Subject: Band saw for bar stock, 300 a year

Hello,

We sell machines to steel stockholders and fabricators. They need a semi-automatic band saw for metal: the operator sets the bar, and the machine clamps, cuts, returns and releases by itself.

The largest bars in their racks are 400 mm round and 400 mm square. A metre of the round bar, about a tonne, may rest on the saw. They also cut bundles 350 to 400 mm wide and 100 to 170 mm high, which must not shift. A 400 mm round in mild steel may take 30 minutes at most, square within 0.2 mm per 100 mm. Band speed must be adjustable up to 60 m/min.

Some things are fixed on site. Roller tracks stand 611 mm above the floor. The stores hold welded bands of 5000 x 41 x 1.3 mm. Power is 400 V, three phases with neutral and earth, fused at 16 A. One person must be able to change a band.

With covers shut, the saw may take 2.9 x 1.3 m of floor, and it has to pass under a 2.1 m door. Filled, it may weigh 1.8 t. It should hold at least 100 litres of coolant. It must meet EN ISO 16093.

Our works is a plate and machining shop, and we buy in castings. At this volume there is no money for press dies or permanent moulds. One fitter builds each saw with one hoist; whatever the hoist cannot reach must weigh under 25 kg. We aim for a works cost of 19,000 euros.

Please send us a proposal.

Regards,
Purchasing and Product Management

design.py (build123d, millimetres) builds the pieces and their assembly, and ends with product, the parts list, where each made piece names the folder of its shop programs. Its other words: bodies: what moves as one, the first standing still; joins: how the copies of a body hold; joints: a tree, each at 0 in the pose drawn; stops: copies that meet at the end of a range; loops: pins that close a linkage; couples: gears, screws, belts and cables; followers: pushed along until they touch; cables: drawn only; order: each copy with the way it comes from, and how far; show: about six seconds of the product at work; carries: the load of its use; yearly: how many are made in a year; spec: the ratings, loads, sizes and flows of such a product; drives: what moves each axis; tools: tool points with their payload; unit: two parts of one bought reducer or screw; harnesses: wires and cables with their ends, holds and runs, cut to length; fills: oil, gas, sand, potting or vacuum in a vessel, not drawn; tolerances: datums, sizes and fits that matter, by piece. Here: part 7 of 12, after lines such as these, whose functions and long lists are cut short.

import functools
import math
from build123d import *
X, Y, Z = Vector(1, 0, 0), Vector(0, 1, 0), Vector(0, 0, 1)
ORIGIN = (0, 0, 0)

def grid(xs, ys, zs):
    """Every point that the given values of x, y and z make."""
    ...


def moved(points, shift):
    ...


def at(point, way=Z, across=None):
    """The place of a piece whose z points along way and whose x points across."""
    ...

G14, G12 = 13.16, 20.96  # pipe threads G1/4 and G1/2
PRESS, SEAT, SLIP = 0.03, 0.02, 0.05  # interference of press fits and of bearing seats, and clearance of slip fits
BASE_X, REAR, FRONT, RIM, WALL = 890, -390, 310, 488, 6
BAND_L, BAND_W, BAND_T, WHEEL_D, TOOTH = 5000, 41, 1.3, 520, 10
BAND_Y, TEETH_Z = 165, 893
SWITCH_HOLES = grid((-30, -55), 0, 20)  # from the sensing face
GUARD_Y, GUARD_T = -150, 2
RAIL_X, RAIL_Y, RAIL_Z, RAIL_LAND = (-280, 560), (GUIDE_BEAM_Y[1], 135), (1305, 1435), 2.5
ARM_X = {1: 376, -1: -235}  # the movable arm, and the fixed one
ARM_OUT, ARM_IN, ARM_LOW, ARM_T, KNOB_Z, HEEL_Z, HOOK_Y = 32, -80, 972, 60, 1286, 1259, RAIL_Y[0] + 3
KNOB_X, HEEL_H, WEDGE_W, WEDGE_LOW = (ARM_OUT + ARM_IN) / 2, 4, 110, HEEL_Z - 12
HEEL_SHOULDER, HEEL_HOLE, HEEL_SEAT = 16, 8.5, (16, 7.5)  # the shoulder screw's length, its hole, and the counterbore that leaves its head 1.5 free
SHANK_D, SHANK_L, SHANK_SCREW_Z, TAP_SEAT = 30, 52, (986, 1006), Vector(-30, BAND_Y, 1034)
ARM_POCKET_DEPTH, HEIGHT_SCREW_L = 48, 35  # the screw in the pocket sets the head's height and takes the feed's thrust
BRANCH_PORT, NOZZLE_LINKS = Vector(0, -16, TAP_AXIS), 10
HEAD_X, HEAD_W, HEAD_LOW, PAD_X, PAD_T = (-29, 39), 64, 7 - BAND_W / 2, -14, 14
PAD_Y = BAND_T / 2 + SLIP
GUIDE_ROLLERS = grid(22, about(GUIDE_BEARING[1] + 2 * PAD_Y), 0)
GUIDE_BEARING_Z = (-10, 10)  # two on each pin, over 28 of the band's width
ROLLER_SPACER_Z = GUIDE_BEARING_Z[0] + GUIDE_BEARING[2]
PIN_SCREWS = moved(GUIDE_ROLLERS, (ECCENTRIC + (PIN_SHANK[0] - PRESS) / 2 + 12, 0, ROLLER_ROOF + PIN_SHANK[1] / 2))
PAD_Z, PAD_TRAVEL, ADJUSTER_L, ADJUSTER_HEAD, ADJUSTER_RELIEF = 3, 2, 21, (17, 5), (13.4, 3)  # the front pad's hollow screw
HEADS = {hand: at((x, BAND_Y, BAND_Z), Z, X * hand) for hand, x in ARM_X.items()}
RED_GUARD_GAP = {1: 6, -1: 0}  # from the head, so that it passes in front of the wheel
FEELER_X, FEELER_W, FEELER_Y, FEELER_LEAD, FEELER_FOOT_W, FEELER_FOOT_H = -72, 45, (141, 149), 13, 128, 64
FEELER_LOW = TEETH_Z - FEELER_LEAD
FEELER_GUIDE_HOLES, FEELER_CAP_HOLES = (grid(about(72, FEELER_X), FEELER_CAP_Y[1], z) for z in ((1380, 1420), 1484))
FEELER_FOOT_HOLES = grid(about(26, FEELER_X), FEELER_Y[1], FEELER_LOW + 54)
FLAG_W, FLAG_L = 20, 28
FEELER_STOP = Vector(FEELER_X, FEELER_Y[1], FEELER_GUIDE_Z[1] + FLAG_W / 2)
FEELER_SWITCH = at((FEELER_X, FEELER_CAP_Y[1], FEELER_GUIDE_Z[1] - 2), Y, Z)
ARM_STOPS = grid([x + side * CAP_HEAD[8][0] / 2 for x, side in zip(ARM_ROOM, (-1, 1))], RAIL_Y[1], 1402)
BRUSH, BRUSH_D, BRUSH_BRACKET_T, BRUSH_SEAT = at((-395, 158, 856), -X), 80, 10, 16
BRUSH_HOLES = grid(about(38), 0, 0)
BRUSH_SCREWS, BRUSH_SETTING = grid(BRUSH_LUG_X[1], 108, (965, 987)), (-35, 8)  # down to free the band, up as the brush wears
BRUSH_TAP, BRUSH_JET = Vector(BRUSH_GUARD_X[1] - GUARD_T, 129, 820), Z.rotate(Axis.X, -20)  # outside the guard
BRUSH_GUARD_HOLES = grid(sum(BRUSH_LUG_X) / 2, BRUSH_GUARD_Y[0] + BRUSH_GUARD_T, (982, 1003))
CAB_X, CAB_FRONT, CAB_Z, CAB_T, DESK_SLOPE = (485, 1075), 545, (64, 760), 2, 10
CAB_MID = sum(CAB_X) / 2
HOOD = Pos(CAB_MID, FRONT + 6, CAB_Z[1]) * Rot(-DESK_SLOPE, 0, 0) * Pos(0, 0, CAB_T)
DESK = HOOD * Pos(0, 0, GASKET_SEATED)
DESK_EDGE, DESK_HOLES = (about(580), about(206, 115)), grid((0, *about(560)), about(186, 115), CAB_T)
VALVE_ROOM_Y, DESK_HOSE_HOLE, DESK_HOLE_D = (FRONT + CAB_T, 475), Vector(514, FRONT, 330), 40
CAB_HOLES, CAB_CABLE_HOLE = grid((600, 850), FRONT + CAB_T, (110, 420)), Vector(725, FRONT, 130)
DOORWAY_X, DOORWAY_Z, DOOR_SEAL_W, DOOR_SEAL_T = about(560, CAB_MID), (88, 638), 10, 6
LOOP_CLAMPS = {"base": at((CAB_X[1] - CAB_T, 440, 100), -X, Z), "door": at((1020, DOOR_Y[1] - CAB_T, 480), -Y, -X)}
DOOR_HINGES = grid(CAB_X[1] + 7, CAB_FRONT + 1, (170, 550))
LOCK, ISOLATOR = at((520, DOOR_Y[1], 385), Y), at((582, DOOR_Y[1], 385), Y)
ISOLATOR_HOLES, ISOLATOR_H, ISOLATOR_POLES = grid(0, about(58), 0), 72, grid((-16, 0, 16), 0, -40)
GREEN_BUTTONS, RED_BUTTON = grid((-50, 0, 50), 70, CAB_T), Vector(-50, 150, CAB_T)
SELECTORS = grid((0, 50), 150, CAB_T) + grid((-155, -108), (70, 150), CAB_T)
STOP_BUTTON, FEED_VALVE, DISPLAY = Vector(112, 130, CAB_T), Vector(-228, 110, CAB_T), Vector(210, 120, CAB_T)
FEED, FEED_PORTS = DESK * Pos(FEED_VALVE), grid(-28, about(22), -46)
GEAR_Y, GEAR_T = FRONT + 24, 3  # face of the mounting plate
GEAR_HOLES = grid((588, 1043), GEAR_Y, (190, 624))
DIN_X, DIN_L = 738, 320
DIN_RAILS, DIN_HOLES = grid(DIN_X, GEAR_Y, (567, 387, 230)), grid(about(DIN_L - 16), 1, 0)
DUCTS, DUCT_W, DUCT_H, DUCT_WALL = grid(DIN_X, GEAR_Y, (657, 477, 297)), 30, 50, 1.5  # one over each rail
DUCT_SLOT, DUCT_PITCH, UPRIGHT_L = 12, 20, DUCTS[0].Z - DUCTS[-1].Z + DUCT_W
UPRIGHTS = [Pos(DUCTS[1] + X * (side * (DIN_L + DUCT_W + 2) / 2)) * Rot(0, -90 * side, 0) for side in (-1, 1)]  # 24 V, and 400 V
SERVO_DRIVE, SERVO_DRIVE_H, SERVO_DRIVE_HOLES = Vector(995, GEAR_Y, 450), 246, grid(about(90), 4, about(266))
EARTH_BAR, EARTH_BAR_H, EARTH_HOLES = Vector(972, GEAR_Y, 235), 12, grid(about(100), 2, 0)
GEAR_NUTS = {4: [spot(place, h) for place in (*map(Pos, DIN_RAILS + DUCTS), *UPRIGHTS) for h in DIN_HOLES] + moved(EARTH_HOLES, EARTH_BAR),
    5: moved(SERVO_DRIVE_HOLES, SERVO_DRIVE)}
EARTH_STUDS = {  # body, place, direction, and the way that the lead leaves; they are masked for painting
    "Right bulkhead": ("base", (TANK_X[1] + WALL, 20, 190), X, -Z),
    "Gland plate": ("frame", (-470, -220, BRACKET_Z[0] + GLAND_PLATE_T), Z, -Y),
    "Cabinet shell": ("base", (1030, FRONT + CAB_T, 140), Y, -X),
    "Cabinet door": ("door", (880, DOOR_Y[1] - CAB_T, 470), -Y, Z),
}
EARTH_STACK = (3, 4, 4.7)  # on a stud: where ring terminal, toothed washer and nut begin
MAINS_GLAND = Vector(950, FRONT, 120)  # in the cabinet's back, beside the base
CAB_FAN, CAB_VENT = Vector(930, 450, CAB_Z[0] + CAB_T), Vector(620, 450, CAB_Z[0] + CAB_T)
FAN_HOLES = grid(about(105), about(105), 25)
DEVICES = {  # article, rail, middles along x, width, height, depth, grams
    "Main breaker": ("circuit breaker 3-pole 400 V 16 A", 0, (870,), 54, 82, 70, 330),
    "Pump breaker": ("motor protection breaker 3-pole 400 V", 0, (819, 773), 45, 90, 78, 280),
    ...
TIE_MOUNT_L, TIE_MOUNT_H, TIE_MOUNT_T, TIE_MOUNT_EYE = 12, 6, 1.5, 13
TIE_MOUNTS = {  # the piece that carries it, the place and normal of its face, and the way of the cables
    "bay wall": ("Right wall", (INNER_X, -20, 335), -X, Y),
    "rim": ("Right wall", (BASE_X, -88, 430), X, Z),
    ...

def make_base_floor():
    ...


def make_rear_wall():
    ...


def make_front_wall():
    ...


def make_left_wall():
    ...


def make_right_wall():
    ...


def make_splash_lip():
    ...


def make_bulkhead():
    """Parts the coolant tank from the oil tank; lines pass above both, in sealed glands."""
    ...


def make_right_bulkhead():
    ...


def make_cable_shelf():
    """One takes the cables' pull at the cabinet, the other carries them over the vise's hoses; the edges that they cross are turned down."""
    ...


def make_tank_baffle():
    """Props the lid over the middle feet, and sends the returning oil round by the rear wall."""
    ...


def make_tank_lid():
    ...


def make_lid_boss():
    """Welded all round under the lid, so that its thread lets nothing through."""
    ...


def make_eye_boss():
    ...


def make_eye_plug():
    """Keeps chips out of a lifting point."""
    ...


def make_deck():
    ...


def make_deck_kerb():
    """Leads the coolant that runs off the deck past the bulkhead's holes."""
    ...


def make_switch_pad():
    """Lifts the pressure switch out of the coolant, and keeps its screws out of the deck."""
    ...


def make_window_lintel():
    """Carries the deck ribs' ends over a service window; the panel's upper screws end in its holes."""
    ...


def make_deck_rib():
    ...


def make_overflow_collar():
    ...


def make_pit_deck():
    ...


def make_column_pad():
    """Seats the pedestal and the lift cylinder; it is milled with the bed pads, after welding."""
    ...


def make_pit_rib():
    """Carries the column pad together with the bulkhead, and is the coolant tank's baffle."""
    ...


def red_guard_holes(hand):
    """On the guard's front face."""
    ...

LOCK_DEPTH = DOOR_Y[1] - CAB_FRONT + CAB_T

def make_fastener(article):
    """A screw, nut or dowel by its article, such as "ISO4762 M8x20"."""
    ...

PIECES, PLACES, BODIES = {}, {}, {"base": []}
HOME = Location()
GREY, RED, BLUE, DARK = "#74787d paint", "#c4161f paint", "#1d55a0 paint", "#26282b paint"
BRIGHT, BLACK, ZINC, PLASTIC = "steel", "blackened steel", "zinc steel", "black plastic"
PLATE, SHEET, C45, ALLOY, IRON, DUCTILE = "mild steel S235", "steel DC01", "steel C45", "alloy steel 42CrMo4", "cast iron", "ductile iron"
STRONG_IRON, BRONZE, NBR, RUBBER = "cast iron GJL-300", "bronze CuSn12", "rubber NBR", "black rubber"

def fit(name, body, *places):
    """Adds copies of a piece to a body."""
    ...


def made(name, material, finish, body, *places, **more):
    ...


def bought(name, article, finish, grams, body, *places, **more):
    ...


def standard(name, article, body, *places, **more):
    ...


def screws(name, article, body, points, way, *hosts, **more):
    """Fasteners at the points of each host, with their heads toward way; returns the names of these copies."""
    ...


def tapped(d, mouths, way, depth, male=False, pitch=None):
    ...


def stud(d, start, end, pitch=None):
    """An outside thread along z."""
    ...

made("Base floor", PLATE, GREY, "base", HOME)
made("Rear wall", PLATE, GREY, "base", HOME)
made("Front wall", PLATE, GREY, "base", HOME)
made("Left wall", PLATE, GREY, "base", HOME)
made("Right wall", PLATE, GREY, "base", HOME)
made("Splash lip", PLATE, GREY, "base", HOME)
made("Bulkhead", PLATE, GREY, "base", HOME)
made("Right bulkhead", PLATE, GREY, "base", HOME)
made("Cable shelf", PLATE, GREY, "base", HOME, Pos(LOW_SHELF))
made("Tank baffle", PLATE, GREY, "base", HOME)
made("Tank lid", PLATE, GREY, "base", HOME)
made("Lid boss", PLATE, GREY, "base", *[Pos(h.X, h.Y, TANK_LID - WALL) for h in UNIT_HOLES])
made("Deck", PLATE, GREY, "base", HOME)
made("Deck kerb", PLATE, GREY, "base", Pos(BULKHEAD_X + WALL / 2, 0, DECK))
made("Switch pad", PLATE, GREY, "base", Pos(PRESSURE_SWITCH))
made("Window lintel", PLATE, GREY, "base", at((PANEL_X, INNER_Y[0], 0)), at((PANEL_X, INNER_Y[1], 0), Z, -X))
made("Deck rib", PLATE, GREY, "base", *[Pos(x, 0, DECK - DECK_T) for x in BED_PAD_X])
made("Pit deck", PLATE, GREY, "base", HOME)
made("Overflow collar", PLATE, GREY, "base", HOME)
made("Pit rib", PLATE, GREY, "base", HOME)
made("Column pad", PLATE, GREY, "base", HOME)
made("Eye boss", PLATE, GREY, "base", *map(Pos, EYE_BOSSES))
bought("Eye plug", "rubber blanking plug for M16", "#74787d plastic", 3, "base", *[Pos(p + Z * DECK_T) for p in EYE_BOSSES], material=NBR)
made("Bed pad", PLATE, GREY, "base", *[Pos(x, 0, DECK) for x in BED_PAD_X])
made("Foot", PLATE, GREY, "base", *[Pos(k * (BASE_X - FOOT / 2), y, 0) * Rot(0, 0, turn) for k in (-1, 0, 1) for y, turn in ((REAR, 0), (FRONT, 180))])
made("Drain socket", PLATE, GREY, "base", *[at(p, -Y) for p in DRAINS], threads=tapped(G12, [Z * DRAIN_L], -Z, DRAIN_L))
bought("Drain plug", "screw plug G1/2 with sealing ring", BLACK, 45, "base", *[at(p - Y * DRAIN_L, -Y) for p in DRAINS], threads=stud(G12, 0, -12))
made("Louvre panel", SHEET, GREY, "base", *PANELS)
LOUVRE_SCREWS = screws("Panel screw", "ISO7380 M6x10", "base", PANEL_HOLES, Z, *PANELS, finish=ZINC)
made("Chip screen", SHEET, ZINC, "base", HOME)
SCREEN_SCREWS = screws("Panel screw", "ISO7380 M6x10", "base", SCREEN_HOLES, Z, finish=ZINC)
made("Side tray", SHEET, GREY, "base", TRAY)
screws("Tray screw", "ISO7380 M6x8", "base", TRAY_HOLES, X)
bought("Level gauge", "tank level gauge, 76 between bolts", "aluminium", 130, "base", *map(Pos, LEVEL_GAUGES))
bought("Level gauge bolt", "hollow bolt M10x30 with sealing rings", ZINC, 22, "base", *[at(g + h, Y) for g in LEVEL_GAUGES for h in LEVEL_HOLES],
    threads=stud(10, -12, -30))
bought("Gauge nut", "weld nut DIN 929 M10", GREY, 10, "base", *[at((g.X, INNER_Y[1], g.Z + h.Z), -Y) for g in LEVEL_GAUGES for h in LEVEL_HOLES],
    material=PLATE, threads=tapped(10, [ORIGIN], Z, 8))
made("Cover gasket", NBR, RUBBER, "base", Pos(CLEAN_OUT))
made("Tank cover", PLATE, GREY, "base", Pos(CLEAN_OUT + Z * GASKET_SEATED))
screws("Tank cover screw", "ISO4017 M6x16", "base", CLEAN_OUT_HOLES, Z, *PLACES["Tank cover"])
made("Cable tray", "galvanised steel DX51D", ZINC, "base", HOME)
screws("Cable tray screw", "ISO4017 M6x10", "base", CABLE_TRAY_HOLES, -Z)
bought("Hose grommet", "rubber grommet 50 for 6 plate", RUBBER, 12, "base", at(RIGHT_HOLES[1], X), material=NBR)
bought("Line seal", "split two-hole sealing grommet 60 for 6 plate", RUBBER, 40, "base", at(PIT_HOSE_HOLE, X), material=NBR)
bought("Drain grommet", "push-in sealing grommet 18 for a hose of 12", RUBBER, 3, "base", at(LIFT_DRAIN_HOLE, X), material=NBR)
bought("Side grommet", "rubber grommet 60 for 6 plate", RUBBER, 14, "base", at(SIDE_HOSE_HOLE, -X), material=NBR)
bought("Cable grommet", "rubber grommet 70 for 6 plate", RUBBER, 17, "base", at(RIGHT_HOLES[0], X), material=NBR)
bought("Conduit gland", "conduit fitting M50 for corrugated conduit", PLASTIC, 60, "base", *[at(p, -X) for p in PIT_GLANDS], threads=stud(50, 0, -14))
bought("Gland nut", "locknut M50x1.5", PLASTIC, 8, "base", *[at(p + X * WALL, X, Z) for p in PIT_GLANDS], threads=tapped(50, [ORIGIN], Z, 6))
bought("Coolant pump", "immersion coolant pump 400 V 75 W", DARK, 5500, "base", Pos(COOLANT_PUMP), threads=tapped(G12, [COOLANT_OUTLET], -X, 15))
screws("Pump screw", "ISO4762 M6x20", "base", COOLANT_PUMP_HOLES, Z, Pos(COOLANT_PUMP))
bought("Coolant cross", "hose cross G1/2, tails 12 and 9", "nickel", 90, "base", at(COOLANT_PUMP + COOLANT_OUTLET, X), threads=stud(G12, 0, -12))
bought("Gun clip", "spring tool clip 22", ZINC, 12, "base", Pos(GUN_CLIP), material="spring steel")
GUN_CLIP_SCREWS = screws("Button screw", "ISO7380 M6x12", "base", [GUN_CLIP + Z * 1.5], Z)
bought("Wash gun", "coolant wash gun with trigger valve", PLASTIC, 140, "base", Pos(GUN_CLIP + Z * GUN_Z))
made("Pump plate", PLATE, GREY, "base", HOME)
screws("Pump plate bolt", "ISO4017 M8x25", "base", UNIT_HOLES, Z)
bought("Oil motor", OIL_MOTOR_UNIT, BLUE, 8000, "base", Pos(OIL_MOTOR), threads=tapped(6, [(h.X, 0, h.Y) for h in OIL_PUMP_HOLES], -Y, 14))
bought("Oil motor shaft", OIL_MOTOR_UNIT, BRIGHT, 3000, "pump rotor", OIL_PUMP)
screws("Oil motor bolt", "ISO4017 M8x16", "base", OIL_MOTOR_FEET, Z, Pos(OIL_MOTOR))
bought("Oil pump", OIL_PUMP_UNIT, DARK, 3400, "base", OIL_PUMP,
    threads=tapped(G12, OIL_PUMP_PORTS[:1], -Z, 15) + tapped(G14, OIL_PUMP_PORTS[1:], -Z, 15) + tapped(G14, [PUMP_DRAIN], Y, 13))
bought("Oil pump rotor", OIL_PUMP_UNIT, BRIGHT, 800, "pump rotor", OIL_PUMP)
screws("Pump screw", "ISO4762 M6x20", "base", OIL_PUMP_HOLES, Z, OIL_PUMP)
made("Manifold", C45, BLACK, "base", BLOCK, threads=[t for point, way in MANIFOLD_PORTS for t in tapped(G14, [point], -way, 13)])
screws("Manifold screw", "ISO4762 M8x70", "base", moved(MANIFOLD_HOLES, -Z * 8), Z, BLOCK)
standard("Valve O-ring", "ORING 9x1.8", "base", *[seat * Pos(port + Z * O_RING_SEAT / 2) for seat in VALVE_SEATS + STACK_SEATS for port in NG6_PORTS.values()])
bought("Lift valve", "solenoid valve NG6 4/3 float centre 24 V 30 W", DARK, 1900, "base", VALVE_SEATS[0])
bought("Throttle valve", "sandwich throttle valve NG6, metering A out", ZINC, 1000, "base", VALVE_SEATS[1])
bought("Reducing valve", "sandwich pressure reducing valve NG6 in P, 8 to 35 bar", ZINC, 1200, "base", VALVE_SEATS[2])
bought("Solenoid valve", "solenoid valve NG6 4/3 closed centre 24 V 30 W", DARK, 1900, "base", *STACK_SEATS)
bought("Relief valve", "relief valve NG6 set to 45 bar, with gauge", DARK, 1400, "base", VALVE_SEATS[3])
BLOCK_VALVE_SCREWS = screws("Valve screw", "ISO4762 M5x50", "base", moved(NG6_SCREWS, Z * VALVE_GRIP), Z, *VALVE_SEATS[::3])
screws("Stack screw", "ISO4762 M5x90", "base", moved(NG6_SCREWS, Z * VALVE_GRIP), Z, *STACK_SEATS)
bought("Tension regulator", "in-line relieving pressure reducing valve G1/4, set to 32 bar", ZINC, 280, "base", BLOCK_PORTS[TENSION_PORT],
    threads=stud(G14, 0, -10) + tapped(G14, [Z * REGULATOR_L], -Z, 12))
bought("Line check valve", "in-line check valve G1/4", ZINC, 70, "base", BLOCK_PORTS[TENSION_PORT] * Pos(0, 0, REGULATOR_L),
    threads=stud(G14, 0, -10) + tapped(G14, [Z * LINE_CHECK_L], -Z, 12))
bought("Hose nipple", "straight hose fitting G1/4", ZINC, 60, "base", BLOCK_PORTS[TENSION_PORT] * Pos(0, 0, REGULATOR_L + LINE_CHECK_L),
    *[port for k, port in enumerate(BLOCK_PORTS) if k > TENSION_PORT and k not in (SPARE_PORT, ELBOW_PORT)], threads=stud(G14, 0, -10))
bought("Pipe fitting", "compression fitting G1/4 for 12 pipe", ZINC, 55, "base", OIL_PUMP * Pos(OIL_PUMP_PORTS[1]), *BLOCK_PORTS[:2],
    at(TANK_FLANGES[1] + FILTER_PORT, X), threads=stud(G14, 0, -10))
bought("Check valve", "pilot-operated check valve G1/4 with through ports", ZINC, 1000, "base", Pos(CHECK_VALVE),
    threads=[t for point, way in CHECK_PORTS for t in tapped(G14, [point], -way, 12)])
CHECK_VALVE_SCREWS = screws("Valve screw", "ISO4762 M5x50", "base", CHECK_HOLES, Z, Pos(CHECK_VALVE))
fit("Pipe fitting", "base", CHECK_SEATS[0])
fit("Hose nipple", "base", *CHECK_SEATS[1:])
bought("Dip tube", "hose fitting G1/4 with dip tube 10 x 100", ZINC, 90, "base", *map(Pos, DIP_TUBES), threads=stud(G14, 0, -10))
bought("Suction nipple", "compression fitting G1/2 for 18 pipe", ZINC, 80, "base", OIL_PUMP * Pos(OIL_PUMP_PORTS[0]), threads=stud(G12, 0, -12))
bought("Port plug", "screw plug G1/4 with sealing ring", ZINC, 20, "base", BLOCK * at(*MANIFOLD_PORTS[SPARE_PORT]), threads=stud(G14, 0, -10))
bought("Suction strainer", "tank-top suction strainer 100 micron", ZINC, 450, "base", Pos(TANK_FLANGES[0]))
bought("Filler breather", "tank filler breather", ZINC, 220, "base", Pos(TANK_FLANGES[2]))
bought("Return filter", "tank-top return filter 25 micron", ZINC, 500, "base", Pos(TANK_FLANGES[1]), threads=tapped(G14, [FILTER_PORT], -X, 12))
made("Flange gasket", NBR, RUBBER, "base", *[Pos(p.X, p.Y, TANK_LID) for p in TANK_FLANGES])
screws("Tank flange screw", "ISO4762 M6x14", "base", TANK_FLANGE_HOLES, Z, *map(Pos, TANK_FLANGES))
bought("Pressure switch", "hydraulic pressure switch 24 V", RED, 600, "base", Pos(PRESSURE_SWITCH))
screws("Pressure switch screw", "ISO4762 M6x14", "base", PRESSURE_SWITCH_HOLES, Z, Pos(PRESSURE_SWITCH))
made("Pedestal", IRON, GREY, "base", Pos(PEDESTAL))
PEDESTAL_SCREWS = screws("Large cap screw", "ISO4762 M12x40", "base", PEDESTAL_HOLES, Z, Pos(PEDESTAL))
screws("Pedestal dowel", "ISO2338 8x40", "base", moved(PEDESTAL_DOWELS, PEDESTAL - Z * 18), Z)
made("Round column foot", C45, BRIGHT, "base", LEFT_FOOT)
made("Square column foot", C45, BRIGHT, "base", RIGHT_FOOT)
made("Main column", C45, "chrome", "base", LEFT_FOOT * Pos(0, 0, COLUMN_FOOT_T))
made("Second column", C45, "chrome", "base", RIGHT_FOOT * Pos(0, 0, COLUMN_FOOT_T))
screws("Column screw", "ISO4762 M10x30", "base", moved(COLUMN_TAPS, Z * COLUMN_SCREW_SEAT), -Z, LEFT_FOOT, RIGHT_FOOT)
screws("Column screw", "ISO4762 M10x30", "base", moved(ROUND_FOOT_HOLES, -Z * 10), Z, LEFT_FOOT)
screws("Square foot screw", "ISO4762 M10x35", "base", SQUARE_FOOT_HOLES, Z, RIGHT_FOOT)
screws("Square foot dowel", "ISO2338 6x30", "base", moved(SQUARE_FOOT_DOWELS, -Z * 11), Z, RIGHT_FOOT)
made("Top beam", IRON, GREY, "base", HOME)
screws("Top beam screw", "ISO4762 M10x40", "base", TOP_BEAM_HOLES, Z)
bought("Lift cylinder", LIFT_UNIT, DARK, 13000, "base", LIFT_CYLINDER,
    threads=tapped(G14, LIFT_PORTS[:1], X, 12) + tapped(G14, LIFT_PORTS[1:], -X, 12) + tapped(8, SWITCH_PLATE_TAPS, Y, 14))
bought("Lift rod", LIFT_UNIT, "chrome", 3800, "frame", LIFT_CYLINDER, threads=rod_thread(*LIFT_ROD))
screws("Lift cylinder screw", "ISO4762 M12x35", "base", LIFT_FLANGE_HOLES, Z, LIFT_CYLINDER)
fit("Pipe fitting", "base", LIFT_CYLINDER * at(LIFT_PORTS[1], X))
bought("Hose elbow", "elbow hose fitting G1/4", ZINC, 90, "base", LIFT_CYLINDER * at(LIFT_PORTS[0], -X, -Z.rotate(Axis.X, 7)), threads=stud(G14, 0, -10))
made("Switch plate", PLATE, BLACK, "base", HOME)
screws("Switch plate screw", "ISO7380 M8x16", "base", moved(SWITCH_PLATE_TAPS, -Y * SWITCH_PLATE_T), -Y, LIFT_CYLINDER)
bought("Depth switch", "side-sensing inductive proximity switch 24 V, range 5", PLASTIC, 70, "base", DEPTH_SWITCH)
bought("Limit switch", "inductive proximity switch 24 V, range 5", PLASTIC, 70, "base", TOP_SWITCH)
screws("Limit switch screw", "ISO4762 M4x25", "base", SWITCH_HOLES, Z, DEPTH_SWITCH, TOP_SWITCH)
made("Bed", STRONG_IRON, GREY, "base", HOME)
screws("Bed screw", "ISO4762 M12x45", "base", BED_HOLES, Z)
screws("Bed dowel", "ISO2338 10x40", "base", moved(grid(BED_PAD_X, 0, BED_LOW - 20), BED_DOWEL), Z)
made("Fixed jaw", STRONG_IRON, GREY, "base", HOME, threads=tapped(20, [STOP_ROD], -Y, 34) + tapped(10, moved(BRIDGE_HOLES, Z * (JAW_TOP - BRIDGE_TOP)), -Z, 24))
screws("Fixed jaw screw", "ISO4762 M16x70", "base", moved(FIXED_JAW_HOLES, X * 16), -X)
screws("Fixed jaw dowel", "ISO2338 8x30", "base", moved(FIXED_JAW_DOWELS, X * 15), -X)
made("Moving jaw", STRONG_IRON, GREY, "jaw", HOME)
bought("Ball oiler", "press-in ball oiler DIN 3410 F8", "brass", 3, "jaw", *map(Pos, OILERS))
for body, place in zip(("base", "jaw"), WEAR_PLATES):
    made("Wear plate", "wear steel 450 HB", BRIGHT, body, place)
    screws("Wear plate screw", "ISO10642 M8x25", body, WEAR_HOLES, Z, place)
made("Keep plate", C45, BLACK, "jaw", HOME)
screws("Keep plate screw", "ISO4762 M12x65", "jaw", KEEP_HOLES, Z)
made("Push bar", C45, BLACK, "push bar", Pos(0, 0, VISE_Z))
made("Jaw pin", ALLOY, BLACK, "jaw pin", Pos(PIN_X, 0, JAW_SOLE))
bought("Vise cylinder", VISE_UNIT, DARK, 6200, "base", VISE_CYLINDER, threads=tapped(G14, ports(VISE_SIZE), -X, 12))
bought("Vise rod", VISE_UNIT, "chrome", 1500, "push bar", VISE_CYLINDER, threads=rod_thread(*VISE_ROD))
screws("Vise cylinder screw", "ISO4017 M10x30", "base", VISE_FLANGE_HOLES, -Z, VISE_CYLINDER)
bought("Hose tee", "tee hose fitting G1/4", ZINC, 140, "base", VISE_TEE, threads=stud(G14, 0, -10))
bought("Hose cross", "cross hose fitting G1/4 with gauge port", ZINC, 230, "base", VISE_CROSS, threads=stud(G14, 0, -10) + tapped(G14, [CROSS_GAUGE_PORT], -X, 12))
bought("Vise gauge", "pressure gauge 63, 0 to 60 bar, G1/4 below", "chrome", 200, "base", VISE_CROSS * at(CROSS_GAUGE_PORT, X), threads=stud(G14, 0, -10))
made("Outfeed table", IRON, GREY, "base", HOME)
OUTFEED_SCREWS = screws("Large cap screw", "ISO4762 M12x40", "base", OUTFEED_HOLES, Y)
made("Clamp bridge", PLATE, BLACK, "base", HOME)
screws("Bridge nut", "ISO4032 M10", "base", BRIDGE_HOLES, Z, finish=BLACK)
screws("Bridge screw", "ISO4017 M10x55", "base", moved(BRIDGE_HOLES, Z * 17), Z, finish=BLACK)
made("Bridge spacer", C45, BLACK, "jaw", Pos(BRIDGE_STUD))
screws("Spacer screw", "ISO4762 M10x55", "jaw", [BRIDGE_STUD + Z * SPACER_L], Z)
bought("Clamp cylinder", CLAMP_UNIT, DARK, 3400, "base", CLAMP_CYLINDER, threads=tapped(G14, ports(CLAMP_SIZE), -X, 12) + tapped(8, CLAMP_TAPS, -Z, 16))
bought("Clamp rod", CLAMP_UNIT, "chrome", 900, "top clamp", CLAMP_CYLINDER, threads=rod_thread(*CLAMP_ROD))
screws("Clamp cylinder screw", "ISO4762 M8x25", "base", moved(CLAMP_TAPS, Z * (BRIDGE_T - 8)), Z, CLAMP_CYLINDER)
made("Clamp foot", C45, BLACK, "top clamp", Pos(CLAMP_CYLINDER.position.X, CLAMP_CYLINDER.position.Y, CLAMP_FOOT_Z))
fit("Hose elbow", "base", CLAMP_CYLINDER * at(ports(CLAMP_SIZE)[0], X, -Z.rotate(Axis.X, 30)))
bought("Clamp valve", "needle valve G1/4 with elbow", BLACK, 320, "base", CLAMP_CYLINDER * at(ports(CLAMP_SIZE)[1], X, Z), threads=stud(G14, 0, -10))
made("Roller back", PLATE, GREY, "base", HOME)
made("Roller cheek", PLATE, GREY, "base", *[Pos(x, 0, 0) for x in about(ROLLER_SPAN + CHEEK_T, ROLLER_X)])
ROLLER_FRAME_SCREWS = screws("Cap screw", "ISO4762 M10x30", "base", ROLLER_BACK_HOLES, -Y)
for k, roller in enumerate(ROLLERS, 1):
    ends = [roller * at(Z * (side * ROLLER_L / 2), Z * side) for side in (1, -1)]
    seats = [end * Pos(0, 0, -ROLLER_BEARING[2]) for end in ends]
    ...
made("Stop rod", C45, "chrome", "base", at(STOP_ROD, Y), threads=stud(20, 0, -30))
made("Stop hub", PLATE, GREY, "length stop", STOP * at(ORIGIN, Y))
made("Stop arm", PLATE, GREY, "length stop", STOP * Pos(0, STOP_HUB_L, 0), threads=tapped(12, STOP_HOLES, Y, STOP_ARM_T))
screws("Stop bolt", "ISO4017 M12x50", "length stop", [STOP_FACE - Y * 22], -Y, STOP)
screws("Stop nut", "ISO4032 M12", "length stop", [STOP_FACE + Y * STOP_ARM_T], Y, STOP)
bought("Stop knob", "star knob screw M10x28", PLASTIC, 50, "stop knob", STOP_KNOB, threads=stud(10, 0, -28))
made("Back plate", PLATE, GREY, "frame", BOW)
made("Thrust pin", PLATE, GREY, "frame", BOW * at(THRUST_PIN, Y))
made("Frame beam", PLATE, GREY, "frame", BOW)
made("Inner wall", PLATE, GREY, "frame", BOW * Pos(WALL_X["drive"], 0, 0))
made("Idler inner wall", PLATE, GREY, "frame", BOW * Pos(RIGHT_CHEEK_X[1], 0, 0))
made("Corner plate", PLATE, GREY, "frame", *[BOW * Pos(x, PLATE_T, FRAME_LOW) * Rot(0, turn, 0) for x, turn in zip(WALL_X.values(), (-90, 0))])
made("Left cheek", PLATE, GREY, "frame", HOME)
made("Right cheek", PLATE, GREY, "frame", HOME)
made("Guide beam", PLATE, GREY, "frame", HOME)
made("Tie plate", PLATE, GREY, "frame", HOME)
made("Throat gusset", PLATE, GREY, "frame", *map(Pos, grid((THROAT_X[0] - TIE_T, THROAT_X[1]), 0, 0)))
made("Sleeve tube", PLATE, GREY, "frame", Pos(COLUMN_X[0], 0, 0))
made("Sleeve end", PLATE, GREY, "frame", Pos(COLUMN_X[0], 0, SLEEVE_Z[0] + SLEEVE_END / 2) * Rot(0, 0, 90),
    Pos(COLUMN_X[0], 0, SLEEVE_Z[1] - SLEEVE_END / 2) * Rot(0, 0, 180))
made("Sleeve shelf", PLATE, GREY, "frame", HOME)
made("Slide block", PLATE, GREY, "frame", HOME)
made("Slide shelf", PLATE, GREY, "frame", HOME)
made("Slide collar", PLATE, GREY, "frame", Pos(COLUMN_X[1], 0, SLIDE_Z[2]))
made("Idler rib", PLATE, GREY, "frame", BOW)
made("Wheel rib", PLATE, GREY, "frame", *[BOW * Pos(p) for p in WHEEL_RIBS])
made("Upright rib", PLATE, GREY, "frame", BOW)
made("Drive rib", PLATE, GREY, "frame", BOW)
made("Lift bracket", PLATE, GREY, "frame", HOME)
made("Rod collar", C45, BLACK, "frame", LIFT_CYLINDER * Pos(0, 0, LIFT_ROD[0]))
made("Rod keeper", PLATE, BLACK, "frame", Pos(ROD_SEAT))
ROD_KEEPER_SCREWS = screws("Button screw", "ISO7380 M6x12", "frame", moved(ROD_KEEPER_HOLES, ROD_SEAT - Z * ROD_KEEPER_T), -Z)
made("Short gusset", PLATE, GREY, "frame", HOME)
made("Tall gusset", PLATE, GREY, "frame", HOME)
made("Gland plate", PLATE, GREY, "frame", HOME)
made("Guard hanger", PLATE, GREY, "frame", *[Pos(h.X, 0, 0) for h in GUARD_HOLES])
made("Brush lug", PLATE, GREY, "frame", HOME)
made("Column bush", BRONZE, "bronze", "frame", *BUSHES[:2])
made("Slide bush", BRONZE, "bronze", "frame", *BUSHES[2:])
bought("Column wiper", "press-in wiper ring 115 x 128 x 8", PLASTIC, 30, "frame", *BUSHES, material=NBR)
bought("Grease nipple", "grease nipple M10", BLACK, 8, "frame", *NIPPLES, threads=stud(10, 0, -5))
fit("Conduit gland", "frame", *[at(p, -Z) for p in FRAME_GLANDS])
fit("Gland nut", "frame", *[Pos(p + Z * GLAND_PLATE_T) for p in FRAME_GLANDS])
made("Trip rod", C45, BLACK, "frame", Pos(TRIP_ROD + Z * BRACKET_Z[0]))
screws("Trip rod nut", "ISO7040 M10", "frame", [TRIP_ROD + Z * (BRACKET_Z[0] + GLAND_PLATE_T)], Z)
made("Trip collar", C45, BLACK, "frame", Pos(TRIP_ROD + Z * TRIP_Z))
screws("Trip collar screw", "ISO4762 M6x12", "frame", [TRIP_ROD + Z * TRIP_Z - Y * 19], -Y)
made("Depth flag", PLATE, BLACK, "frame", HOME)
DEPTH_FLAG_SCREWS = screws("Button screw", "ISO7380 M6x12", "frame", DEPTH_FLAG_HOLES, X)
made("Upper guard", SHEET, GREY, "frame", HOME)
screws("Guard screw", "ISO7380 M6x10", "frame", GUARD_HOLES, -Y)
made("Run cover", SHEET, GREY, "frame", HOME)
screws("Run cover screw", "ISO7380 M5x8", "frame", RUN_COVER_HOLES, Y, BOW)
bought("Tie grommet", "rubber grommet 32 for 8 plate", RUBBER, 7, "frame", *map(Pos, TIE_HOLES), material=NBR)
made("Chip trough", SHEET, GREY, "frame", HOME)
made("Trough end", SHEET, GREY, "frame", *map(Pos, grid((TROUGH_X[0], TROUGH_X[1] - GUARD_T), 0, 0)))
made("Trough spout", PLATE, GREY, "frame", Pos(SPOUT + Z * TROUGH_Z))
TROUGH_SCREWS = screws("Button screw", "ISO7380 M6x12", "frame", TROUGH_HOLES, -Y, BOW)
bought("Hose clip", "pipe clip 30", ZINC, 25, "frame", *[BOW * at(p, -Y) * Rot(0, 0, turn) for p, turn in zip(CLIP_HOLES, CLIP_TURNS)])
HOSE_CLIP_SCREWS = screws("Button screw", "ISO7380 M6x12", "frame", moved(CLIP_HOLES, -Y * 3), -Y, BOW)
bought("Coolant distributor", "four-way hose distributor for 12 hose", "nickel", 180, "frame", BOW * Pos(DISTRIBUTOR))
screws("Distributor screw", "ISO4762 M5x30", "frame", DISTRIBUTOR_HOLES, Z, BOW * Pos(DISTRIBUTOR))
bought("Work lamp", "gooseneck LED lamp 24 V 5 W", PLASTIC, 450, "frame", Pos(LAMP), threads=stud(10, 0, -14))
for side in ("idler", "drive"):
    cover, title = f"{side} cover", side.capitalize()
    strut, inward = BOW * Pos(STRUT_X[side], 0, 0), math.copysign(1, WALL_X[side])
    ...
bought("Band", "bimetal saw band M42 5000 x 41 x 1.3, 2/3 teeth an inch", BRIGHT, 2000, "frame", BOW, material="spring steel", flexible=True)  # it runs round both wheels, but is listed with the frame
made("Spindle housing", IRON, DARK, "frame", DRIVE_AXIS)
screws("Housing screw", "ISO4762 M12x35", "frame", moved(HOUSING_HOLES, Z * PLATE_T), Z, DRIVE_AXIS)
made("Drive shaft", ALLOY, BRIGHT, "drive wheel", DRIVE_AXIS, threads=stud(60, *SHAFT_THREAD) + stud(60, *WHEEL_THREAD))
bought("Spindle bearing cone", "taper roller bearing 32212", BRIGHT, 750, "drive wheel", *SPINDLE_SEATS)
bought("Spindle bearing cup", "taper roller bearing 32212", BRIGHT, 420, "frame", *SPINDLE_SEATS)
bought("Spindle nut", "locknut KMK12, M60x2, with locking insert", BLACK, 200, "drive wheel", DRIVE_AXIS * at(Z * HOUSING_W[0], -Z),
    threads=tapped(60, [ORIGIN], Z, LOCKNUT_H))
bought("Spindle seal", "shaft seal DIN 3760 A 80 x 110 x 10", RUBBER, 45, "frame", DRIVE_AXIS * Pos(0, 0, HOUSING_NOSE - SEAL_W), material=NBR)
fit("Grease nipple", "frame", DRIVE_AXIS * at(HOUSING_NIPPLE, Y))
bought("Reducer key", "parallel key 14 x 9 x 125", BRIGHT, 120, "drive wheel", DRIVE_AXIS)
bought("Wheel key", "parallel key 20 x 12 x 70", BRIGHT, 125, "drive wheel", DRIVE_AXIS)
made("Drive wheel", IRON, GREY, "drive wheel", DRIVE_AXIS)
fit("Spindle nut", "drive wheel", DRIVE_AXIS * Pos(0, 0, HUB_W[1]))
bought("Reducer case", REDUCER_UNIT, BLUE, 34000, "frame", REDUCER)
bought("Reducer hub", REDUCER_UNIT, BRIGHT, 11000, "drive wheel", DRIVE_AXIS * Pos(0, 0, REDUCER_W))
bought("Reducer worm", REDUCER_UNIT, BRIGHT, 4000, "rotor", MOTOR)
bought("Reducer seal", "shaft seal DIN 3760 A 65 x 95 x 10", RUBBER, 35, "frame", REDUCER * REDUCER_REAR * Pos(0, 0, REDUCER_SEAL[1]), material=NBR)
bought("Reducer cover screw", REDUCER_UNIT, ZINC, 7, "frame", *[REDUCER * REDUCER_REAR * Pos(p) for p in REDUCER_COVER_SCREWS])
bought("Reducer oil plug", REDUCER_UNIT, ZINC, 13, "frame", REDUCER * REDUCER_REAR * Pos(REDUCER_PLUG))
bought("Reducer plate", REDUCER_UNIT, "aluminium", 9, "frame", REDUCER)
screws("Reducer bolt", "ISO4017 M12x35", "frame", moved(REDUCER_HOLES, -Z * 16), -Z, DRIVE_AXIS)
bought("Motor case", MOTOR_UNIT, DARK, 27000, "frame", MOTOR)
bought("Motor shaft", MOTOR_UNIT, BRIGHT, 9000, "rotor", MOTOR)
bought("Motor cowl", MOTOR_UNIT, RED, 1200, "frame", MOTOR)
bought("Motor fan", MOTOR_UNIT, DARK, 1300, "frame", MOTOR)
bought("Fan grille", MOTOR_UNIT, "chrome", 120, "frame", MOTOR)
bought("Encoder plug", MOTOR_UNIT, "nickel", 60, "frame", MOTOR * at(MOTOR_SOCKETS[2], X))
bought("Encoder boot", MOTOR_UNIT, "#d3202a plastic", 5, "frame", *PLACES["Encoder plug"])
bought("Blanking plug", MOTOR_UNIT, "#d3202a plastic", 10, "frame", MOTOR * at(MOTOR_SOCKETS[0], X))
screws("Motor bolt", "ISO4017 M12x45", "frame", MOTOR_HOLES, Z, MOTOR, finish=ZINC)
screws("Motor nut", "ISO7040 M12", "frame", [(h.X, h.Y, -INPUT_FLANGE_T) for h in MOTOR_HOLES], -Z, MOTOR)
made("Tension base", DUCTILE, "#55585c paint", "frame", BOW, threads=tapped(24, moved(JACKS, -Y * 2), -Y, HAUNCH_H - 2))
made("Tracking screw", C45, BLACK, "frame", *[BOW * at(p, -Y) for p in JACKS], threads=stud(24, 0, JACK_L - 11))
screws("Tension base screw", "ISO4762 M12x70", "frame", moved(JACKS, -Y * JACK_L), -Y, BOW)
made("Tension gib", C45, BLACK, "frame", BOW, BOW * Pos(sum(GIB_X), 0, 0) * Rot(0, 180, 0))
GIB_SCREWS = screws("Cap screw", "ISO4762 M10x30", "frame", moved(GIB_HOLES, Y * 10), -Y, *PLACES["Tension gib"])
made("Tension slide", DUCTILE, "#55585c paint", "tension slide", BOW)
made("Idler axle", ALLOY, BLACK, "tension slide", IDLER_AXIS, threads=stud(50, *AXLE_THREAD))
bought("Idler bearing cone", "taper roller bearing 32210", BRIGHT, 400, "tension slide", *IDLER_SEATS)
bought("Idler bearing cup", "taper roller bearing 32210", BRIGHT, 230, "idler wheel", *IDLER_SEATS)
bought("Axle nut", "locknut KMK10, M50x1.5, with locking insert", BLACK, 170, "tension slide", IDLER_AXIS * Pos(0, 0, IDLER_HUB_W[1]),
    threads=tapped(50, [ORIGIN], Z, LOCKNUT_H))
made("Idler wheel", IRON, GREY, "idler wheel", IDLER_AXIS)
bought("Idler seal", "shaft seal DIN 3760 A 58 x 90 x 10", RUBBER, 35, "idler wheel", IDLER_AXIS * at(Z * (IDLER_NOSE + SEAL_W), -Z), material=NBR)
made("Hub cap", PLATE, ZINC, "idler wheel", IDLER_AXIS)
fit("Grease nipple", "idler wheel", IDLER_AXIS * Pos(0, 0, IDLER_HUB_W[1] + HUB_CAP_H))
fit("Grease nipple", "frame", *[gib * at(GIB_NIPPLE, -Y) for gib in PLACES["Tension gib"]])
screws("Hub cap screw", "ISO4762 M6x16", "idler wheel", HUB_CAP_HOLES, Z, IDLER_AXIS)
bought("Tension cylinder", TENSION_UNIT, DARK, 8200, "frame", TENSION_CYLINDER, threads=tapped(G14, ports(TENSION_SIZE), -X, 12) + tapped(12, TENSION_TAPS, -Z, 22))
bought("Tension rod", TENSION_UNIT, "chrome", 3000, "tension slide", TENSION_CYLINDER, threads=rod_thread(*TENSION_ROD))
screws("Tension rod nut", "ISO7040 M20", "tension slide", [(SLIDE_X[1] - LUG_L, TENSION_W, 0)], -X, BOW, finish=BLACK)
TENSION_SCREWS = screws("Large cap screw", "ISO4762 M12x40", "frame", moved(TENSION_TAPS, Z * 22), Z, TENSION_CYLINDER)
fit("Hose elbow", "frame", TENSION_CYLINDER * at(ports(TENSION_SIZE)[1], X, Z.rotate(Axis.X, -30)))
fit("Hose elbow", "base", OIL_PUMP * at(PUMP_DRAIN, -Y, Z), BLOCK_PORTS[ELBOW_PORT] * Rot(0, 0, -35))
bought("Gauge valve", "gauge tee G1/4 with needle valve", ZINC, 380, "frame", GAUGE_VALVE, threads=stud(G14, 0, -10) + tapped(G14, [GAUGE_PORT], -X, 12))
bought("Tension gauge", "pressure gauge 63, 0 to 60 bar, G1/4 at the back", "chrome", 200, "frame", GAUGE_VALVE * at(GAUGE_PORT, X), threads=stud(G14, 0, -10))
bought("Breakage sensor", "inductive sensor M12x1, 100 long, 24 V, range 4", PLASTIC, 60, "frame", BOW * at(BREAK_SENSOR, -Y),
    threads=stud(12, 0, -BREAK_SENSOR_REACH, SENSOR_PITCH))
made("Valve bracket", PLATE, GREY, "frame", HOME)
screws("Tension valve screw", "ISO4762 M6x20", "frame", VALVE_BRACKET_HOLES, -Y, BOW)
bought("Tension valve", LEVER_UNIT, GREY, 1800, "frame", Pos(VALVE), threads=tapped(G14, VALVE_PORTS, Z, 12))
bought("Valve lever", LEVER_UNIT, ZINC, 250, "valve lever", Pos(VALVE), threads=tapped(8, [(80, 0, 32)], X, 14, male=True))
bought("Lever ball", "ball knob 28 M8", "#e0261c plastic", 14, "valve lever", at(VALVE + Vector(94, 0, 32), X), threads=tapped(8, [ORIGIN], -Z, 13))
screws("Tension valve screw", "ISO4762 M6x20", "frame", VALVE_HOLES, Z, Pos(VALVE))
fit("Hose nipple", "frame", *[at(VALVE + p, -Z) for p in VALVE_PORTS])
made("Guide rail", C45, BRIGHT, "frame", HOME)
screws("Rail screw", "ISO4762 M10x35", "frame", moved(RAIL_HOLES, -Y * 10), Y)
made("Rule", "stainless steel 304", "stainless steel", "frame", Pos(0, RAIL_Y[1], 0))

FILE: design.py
screws("Arm stop screw", "ISO4762 M8x12", "frame", ARM_STOPS, Y)
made("Movable arm", IRON, GREY, "guide arm", Pos(ARM_X[1], 0, 0))
made("Fixed arm", IRON, GREY, "frame", Pos(ARM_X[-1], 0, 0))

for hand, title, body, knob, guard in ((1, "Movable", "guide arm", "arm knob", "Long"), (-1, "Fixed", "frame", "frame", "Short")):
    head, x = HEADS[hand], ARM_X[hand]
    pads = [head * at((PAD_X, side * PAD_Y, PAD_Z), Y * side) for side in (hand, -hand)]
    made("Arm wedge", C45, BLACK, body, Pos(x + hand * KNOB_X, 0, 0), threads=tapped(12, [(0, HOOK_Y, KNOB_Z)], Y, RAIL_Y[1] - RAIL_LAND - HOOK_Y))
    bought("Heel screw", "shoulder screw ISO 7379 8 x 16, M6", BLACK, 14, body, at((x + hand * KNOB_X, RAIL_Y[1], HEEL_Z), -Y), threads=stud(6, 0, -11))
    bought("Heel washer", "curved spring washer DIN 137 A8", BLACK, 0.5, body, at((x + hand * KNOB_X, HOOK_Y + HEEL_SEAT[1], HEEL_Z), -Y),
        material="spring steel", flexible=True)
    bought("Arm knob", "star knob screw M12x80", PLASTIC, 130, knob, at((x + hand * KNOB_X, RAIL_Y[1] + ARM_T, KNOB_Z), Y), threads=stud(12, 0, -ARM_T - 20))
    made(f"{title} guide head", C45, BLACK, body, head, threads=tapped(16, [(PAD_X, hand * HEAD_W / 2, PAD_Z)], Y * -hand, 15))
    screws("Shank screw", "ISO4026 M10x16", body, grid(x, BAND_Y - (SHANK_D - SLIP) / 2 - 16, SHANK_SCREW_Z), -Y)
    screws("Height screw", f"ISO4762 M10x{HEIGHT_SCREW_L}", body, [(x, BAND_Y, ARM_LOW + SHANK_L + HEIGHT_SCREW_L)], Z)
    bought("Side pad", "carbide-faced band guide block 26 x 30 x 14, M8", BRIGHT, 100, body, *pads, threads=tapped(8, [(0, 0, PAD_T)], -Z, 10))
    screws("Pad screw", "ISO4762 M8x18", body, [Z * (HEAD_W / 2 - PAD_Y - 8)], Z, pads[1])
    made("Pad adjuster", C45, BLACK, body, pads[0] * Pos(0, 0, PAD_T), threads=stud(16, 0, ADJUSTER_L - ADJUSTER_RELIEF[1]))
    screws("Adjuster screw", "ISO4762 M8x35", body, [Z * (PAD_T + ADJUSTER_L + ADJUSTER_HEAD[1])], Z, pads[0])
    bought("Back pad", "carbide-faced back guide 16 x 10", BRIGHT, 18, body, head * Pos(PAD_X, 0, BAND_W / 2 + SLIP))
    for pin in GUIDE_ROLLERS:
        made("Roller pin", C45, BLACK, body, head * Pos(pin))
        made("Roller spacer", C45, BLACK, body, head * Pos(pin + Z * ROLLER_SPACER_Z))
        for z in GUIDE_BEARING_Z:
            standard("Guide bearing inner", "BEARING 6000", body, head * Pos(pin + Z * z))
            standard("Guide bearing outer", "BEARING 6000", f"guide roller {len(PLACES['Guide bearing inner'])}", head * Pos(pin + Z * z))
    screws("Pin screw", "ISO4026 M5x12", body, PIN_SCREWS, X, head)
    made(f"{guard} band guard", SHEET, RED, body, Pos(head.position))
    screws("Long guard screw" if RED_GUARD_GAP[hand] else "Guard screw", f"ISO7380 M6x{10 + RED_GUARD_GAP[hand]}", body, red_guard_holes(hand), Y, Pos(head.position))
made("Guard spacer", PLATE, RED, "guide arm", HEADS[1])
ARM_TAPS = {hand: at(TAP_SEAT + X * x, -X, -Z) for hand, x in ARM_X.items()}
bought("Coolant tap", "coolant tap with nozzle, stud M10", "nickel", 90, "guide arm", ARM_TAPS[1], threads=stud(10, 0, -10))
bought("Branch tap", "coolant tap with nozzle and side port, stud M10", "nickel", 100, "frame", ARM_TAPS[-1],
    threads=stud(10, 0, -10) + tapped(10, [BRANCH_PORT], Y, 10))
bought("Jointed nozzle", "ball-jointed coolant nozzle 170, M10", "#2238a8 plastic", 18, "frame", ARM_TAPS[-1] * at(BRANCH_PORT, -Y, -Z), threads=stud(10, 0, -8))
BRUSH_UNIT = "gear motor 24 V 25 W 300 rpm"
made("Feeler guide", C45, BLACK, "frame", HOME)
made("Feeler cap", PLATE, ZINC, "frame", HOME)
screws("Feeler guide screw", "ISO4762 M6x30", "frame", [FEELER_GUIDE_HOLES[0] + Y * TIE_MOUNT_T, *FEELER_GUIDE_HOLES[1:], *FEELER_CAP_HOLES], Y)
made("Feeler bar", C45, "#74736c paint", "feeler", HOME)
made("Feeler foot", PLATE, ZINC, "feeler", Pos(FEELER_X, FEELER_Y[0], FEELER_LOW))
screws("Feeler foot screw", "ISO7380 M4x12", "feeler", FEELER_FOOT_HOLES, Y)
made("Feeler flag", PLATE, ZINC, "feeler", Pos(FEELER_STOP))
screws("Feeler stop screw", "ISO4762 M6x35", "feeler", [FEELER_STOP + Y * FLAG_L], Y)
fit("Limit switch", "frame", FEELER_SWITCH)
screws("Limit switch screw", "ISO4762 M4x25", "frame", SWITCH_HOLES, Z, FEELER_SWITCH)
bought("Brush motor", BRUSH_UNIT, DARK, 650, "frame", BRUSH, threads=tapped(6, BRUSH_HOLES, -Z, 12))
bought("Brush shaft", BRUSH_UNIT, BRIGHT, 30, "brush", BRUSH, threads=stud(8, BRUSH_SEAT, BRUSH_SEAT + 16))
made("Brush bracket", PLATE, ZINC, "frame", HOME)
made("Brush shield", SHEET, ZINC, "frame", HOME)
screws("Brush bracket screw", "ISO4762 M8x20", "frame", BRUSH_SCREWS, X)
made("Brush guard", SHEET, ZINC, "frame", HOME)
made("Brush pan", SHEET, ZINC, "frame", HOME)
screws("Guard screw", "ISO7380 M6x10", "frame", BRUSH_GUARD_HOLES, Y)
screws("Brush motor screw", "ISO7380 M6x20", "frame", moved(BRUSH_HOLES, Z * BRUSH_BRACKET_T), Z, BRUSH)
bought("Wire brush", "wire wheel brush 80 x 12, wire 0.3, M8", "brass", 110, "brush", BRUSH * Pos(0, 0, BRUSH_SEAT), threads=tapped(8, [ORIGIN], Z, 18))
fit("Coolant tap", "frame", at(BRUSH_TAP, -X, BRUSH_JET))
screws("Tap nut", "ISO4035 M10", "frame", [BRUSH_TAP + X * GUARD_T], X, finish=ZINC)

# Control cabinet
HINGE_UNIT, LOCK_UNIT, ISOLATOR_UNIT = "weld-on lift-off hinge 60", "quarter-turn lock for a double-bit key", "lockable main switch 3-pole 400 V 25 A"
CONTROLS = [*GREEN_BUTTONS, RED_BUTTON, *SELECTORS, STOP_BUTTON, DISPLAY]
FEED_UNIT = "panel-mounted flow control valve G1/4 with free return"
made("Cabinet shell", SHEET, GREY, "base", HOME)
made("Cabinet floor", SHEET, GREY, "base", HOME)
made("Cabinet hood", SHEET, GREY, "base", HOME)
made("Valve partition", SHEET, GREY, "base", HOME)
made("Partition front", SHEET, GREY, "base", HOME)
made("Door strike", SHEET, GREY, "base", HOME)
made("Door lip", SHEET, GREY, "base", *[Pos(CAB_MID, CAB_FRONT, sum(DOORWAY_Z) / 2) * Rot(0, turn, 0) for turn in (0, 180)])
made("Side peg", PLATE, GREY, "base", at((CAB_X[1], 335, 622), X))
made("Plate stud", PLATE, GREY, "base", *[at((h.X, FRONT + CAB_T, h.Z), Y) for h in GEAR_HOLES])
CABINET_SCREWS = screws("Panel screw", "ISO7380 M6x10", "base", CAB_HOLES, Y, finish=ZINC)
bought("Cabinet grommet", "rubber grommet 70 for 8 plate", RUBBER, 19, "base", at(CAB_CABLE_HOLE - Y * WALL, Y), material=NBR)
bought("Desk grommet", "rubber grommet 40 for 8 plate", RUBBER, 10, "base", at(DESK_HOSE_HOLE - Y * WALL, Y), material=NBR)
made("Cabinet door", SHEET, GREY, "door", HOME)
bought("Door seal", "self-adhesive EPDM sponge strip 10 x 6", RUBBER, 20, "door", HOME, material="foam")
for body, place in LOOP_CLAMPS.items():
    bought("Loop clamp", "conduit clamp 22 on a weld plate", ZINC, 60, body, place, material=PLATE)
bought("Door hinge pin", HINGE_UNIT, GREY, 50, "base", *map(Pos, DOOR_HINGES), material=PLATE)
bought("Door hinge eye", HINGE_UNIT, GREY, 30, "door", *map(Pos, DOOR_HINGES), material=PLATE)
bought("Lock barrel", LOCK_UNIT, "chrome", 45, "door", LOCK, threads=stud(22, 0, -18))
bought("Lock spindle", LOCK_UNIT, PLASTIC, 40, "door lock", LOCK, threads=tapped(5, [(0, 0, -LOCK_DEPTH - 2.8)], Z, 11))
made("Lock cam", PLATE, ZINC, "door lock", LOCK * Pos(0, 0, -LOCK_DEPTH))
screws("Lock cam screw", "ISO7380 M5x10", "door lock", [Z * (-LOCK_DEPTH - 3)], -Z, LOCK)
bought("Isolator", ISOLATOR_UNIT, PLASTIC, 220, "door", ISOLATOR, threads=tapped(4, moved(ISOLATOR_HOLES, -Z * CAB_T), -Z, 12))
bought("Isolator knob", ISOLATOR_UNIT, PLASTIC, 25, "main switch", ISOLATOR)
screws("Isolator screw", "ISO7380 M4x12", "door", ISOLATOR_HOLES, Z, ISOLATOR)
made("Control panel", SHEET, "#3a3848 paint", "base", DESK)
made("Panel gasket", NBR, RUBBER, "base", HOOD)
screws("Control panel screw", "ISO7380 M4x10", "base", DESK_HOLES, Z, DESK)
bought("Start button", "push button 22, green, 24 V", "#14965a plastic", 30, "base", *[DESK * Pos(p) for p in GREEN_BUTTONS], threads=stud(22, 0, -14))
bought("Stop button", "push button 22, red, 24 V", "#d3202a plastic", 30, "base", DESK * Pos(RED_BUTTON), threads=stud(22, 0, -14))
bought("Selector", "rotary selector 22, 24 V", PLASTIC, 35, "base", *[DESK * Pos(p) for p in SELECTORS], threads=stud(22, 0, -14))
bought("Stop legend", "emergency stop disc 60", "#f2c214 plastic", 3, "base", DESK * Pos(STOP_BUTTON))
bought("Emergency stop", "emergency stop button 22, two break contacts 24 V", "#d3202a plastic", 60, "base", DESK * Pos(STOP_BUTTON + Z), threads=stud(22, 0, -14))
bought("Feed valve", FEED_UNIT, ZINC, 480, "base", FEED, threads=tapped(G14, FEED_PORTS, Z, 12) + stud(22, 7, -1))
bought("Feed stem", FEED_UNIT, BRIGHT, 18, "feed knob", FEED, threads=stud(8, 17, 8))
bought("Feed knob", "graduated knob 56, M8", "aluminium", 55, "feed knob", FEED, threads=tapped(8, [Z * 8], Z, 9))
fit("Hose nipple", "base", *[FEED * at(p, -Z) for p in FEED_PORTS])
bought("Speed display", "band speed display 24 V for a 22 hole", PLASTIC, 50, "base", DESK * Pos(DISPLAY), threads=stud(22, 0, -14))
bought("Mains gland", "cable gland M25 with strain relief", PLASTIC, 20, "base", at(MAINS_GLAND, -Y), threads=stud(25, 0, -12))
bought("Mains gland nut", "locknut M25x1.5", PLASTIC, 3, "base", at(MAINS_GLAND + Y * CAB_T, Y), threads=tapped(25, [ORIGIN], Z, 6))
bought("Panel nut", "ring nut M22x1", ZINC, 8, "base", *[DESK * at(p - Z * CAB_T, -Z) for p in CONTROLS], FEED, threads=tapped(22, [ORIGIN], Z, 6))
fit("Panel nut", "door", LOCK * at(-Z * CAB_T, -Z))
made("Mounting plate", "galvanised steel DX51D", ZINC, "base", HOME)
screws("Clinch nut", "CLINCH M4", "base", [(h.X, GEAR_Y - GEAR_T, h.Z) for h in GEAR_NUTS[4]], -Y)
screws("Plate nut", "CLINCH M5", "base", [(h.X, GEAR_Y - GEAR_T, h.Z) for h in GEAR_NUTS[5]], -Y)
screws("Clinch nut", "CLINCH M4", "base", moved(DESK_HOLES, -Z * 2 * CAB_T), -Z, HOOD)
screws("Clinch nut", "CLINCH M4", "base", [(h.X, h.Y, -CAB_T) for h in FAN_HOLES], -Z, Pos(CAB_FAN), Pos(CAB_VENT))
GEAR_SCREWS = screws("Button screw", "ISO7380 M6x12", "base", GEAR_HOLES, Y)
bought("DIN rail", f"DIN rail 35 x 7.5 x {DIN_L}", ZINC, 110, "base", *map(Pos, DIN_RAILS))
bought("Wire duct", f"slotted wiring duct 30 x 50 x {DIN_L}", "grey plastic", 90, "base", *map(Pos, DUCTS), material="PVC")
bought("Upright duct", f"slotted wiring duct 30 x 50 x {UPRIGHT_L:.0f}", "grey plastic", 105, "base", *UPRIGHTS, material="PVC")
bought("Duct cover", f"wiring duct cover 30 x {DIN_L}", "grey plastic", 25, "base", *map(Pos, DUCTS), material="PVC")
bought("Upright cover", f"wiring duct cover 30 x {UPRIGHT_L:.0f}", "grey plastic", 30, "base", *UPRIGHTS, material="PVC")
screws("DIN rail screw", "ISO7380 M4x8", "base", DIN_HOLES, Y, *map(Pos, DIN_RAILS + DUCTS), *UPRIGHTS)
for name, (article, rail, middles, *_, grams) in DEVICES.items():
    bought(name, article, "light grey plastic", grams, "base", *[Pos(x, GEAR_Y, DIN_RAILS[rail].Z) for x in middles], material="PA6")
bought("Servo drive", "servo drive 400 V 4000 W with safe torque off", PLASTIC, 3200, "base", Pos(SERVO_DRIVE))
screws("Servo drive screw", "ISO7380 M5x10", "base", SERVO_DRIVE_HOLES, Y, Pos(SERVO_DRIVE))
bought("Earth bar", "earth bar 12-way", "brass", 90, "base", Pos(EARTH_BAR))
screws("DIN rail screw", "ISO7380 M4x8", "base", EARTH_HOLES, Y, Pos(EARTH_BAR))
for body, *place in EARTH_STUDS.values():
    bought("Earth stud", "weld-on earth stud M6", ZINC, 8, body, at(*place), material=PLATE, threads=stud(6, EARTH_STACK[0], 14))
    bought("Earth washer", "toothed lock washer DIN 6797 A6", ZINC, 0.3, body, at(*place))
    screws("Earth nut", "ISO4032 M6", body, [Z * EARTH_STACK[2]], Z, at(*place))
bought("Cabinet fan", "filter fan 120, 24 V 4 W", PLASTIC, 180, "base", Pos(CAB_FAN))
bought("Cabinet filter", "outlet filter 120", PLASTIC, 70, "base", Pos(CAB_VENT))
screws("Fan screw", "ISO4762 M4x30", "base", FAN_HOLES, Z, Pos(CAB_FAN), Pos(CAB_VENT))
for host, *place in TIE_MOUNTS.values():
    body = next(body for body, members in BODIES.items() if host in members or f"{host}-1" in members)
    bought("Tie mount", "steel cable tie mount 12 x 27", GREY, 4, body, at(*place), material=SHEET)


def copies(name, shape):
    return [place * shape for place in PLACES[name]]


def fasteners(name):
    return copies(name, make_fastener(PIECES[name]["bought"]))


if __name__ == "__main__":
    assembly = Compound(children=[
        *copies("Base floor", make_base_floor()),  # Base floor
        *copies("Rear wall", make_rear_wall()),  # Rear wall
        *copies("Front wall", make_front_wall()),  # Front wall
        *copies("Left wall", make_left_wall()),  # Left wall
        *copies("Right wall", make_right_wall()),  # Right wall
        *copies("Splash lip", make_splash_lip()),  # Splash lip
        *copies("Bulkhead", make_bulkhead()),  # Bulkhead
        *copies("Right bulkhead", make_right_bulkhead()),  # Right bulkhead
        *copies("Cable shelf", make_cable_shelf()),  # Cable shelf
        *copies("Tank baffle", make_tank_baffle()),  # Tank baffle
        *copies("Tank lid", make_tank_lid()),  # Tank lid
        *copies("Lid boss", make_lid_boss()),  # Lid boss
        *copies("Deck", make_deck()),  # Deck
        *copies("Deck kerb", make_deck_kerb()),  # Deck kerb
        *copies("Switch pad", make_switch_pad()),  # Switch pad
        *copies("Window lintel", make_window_lintel()),  # Window lintel
        *copies("Deck rib", make_deck_rib()),  # Deck rib
        *copies("Pit deck", make_pit_deck()),  # Pit deck
        *copies("Overflow collar", make_overflow_collar()),  # Overflow collar
        *copies("Pit rib", make_pit_rib()),  # Pit rib
        *copies("Column pad", make_column_pad()),  # Column pad
        *copies("Eye boss", make_eye_boss()),  # Eye boss
        *copies("Eye plug", make_eye_plug()),  # Eye plug
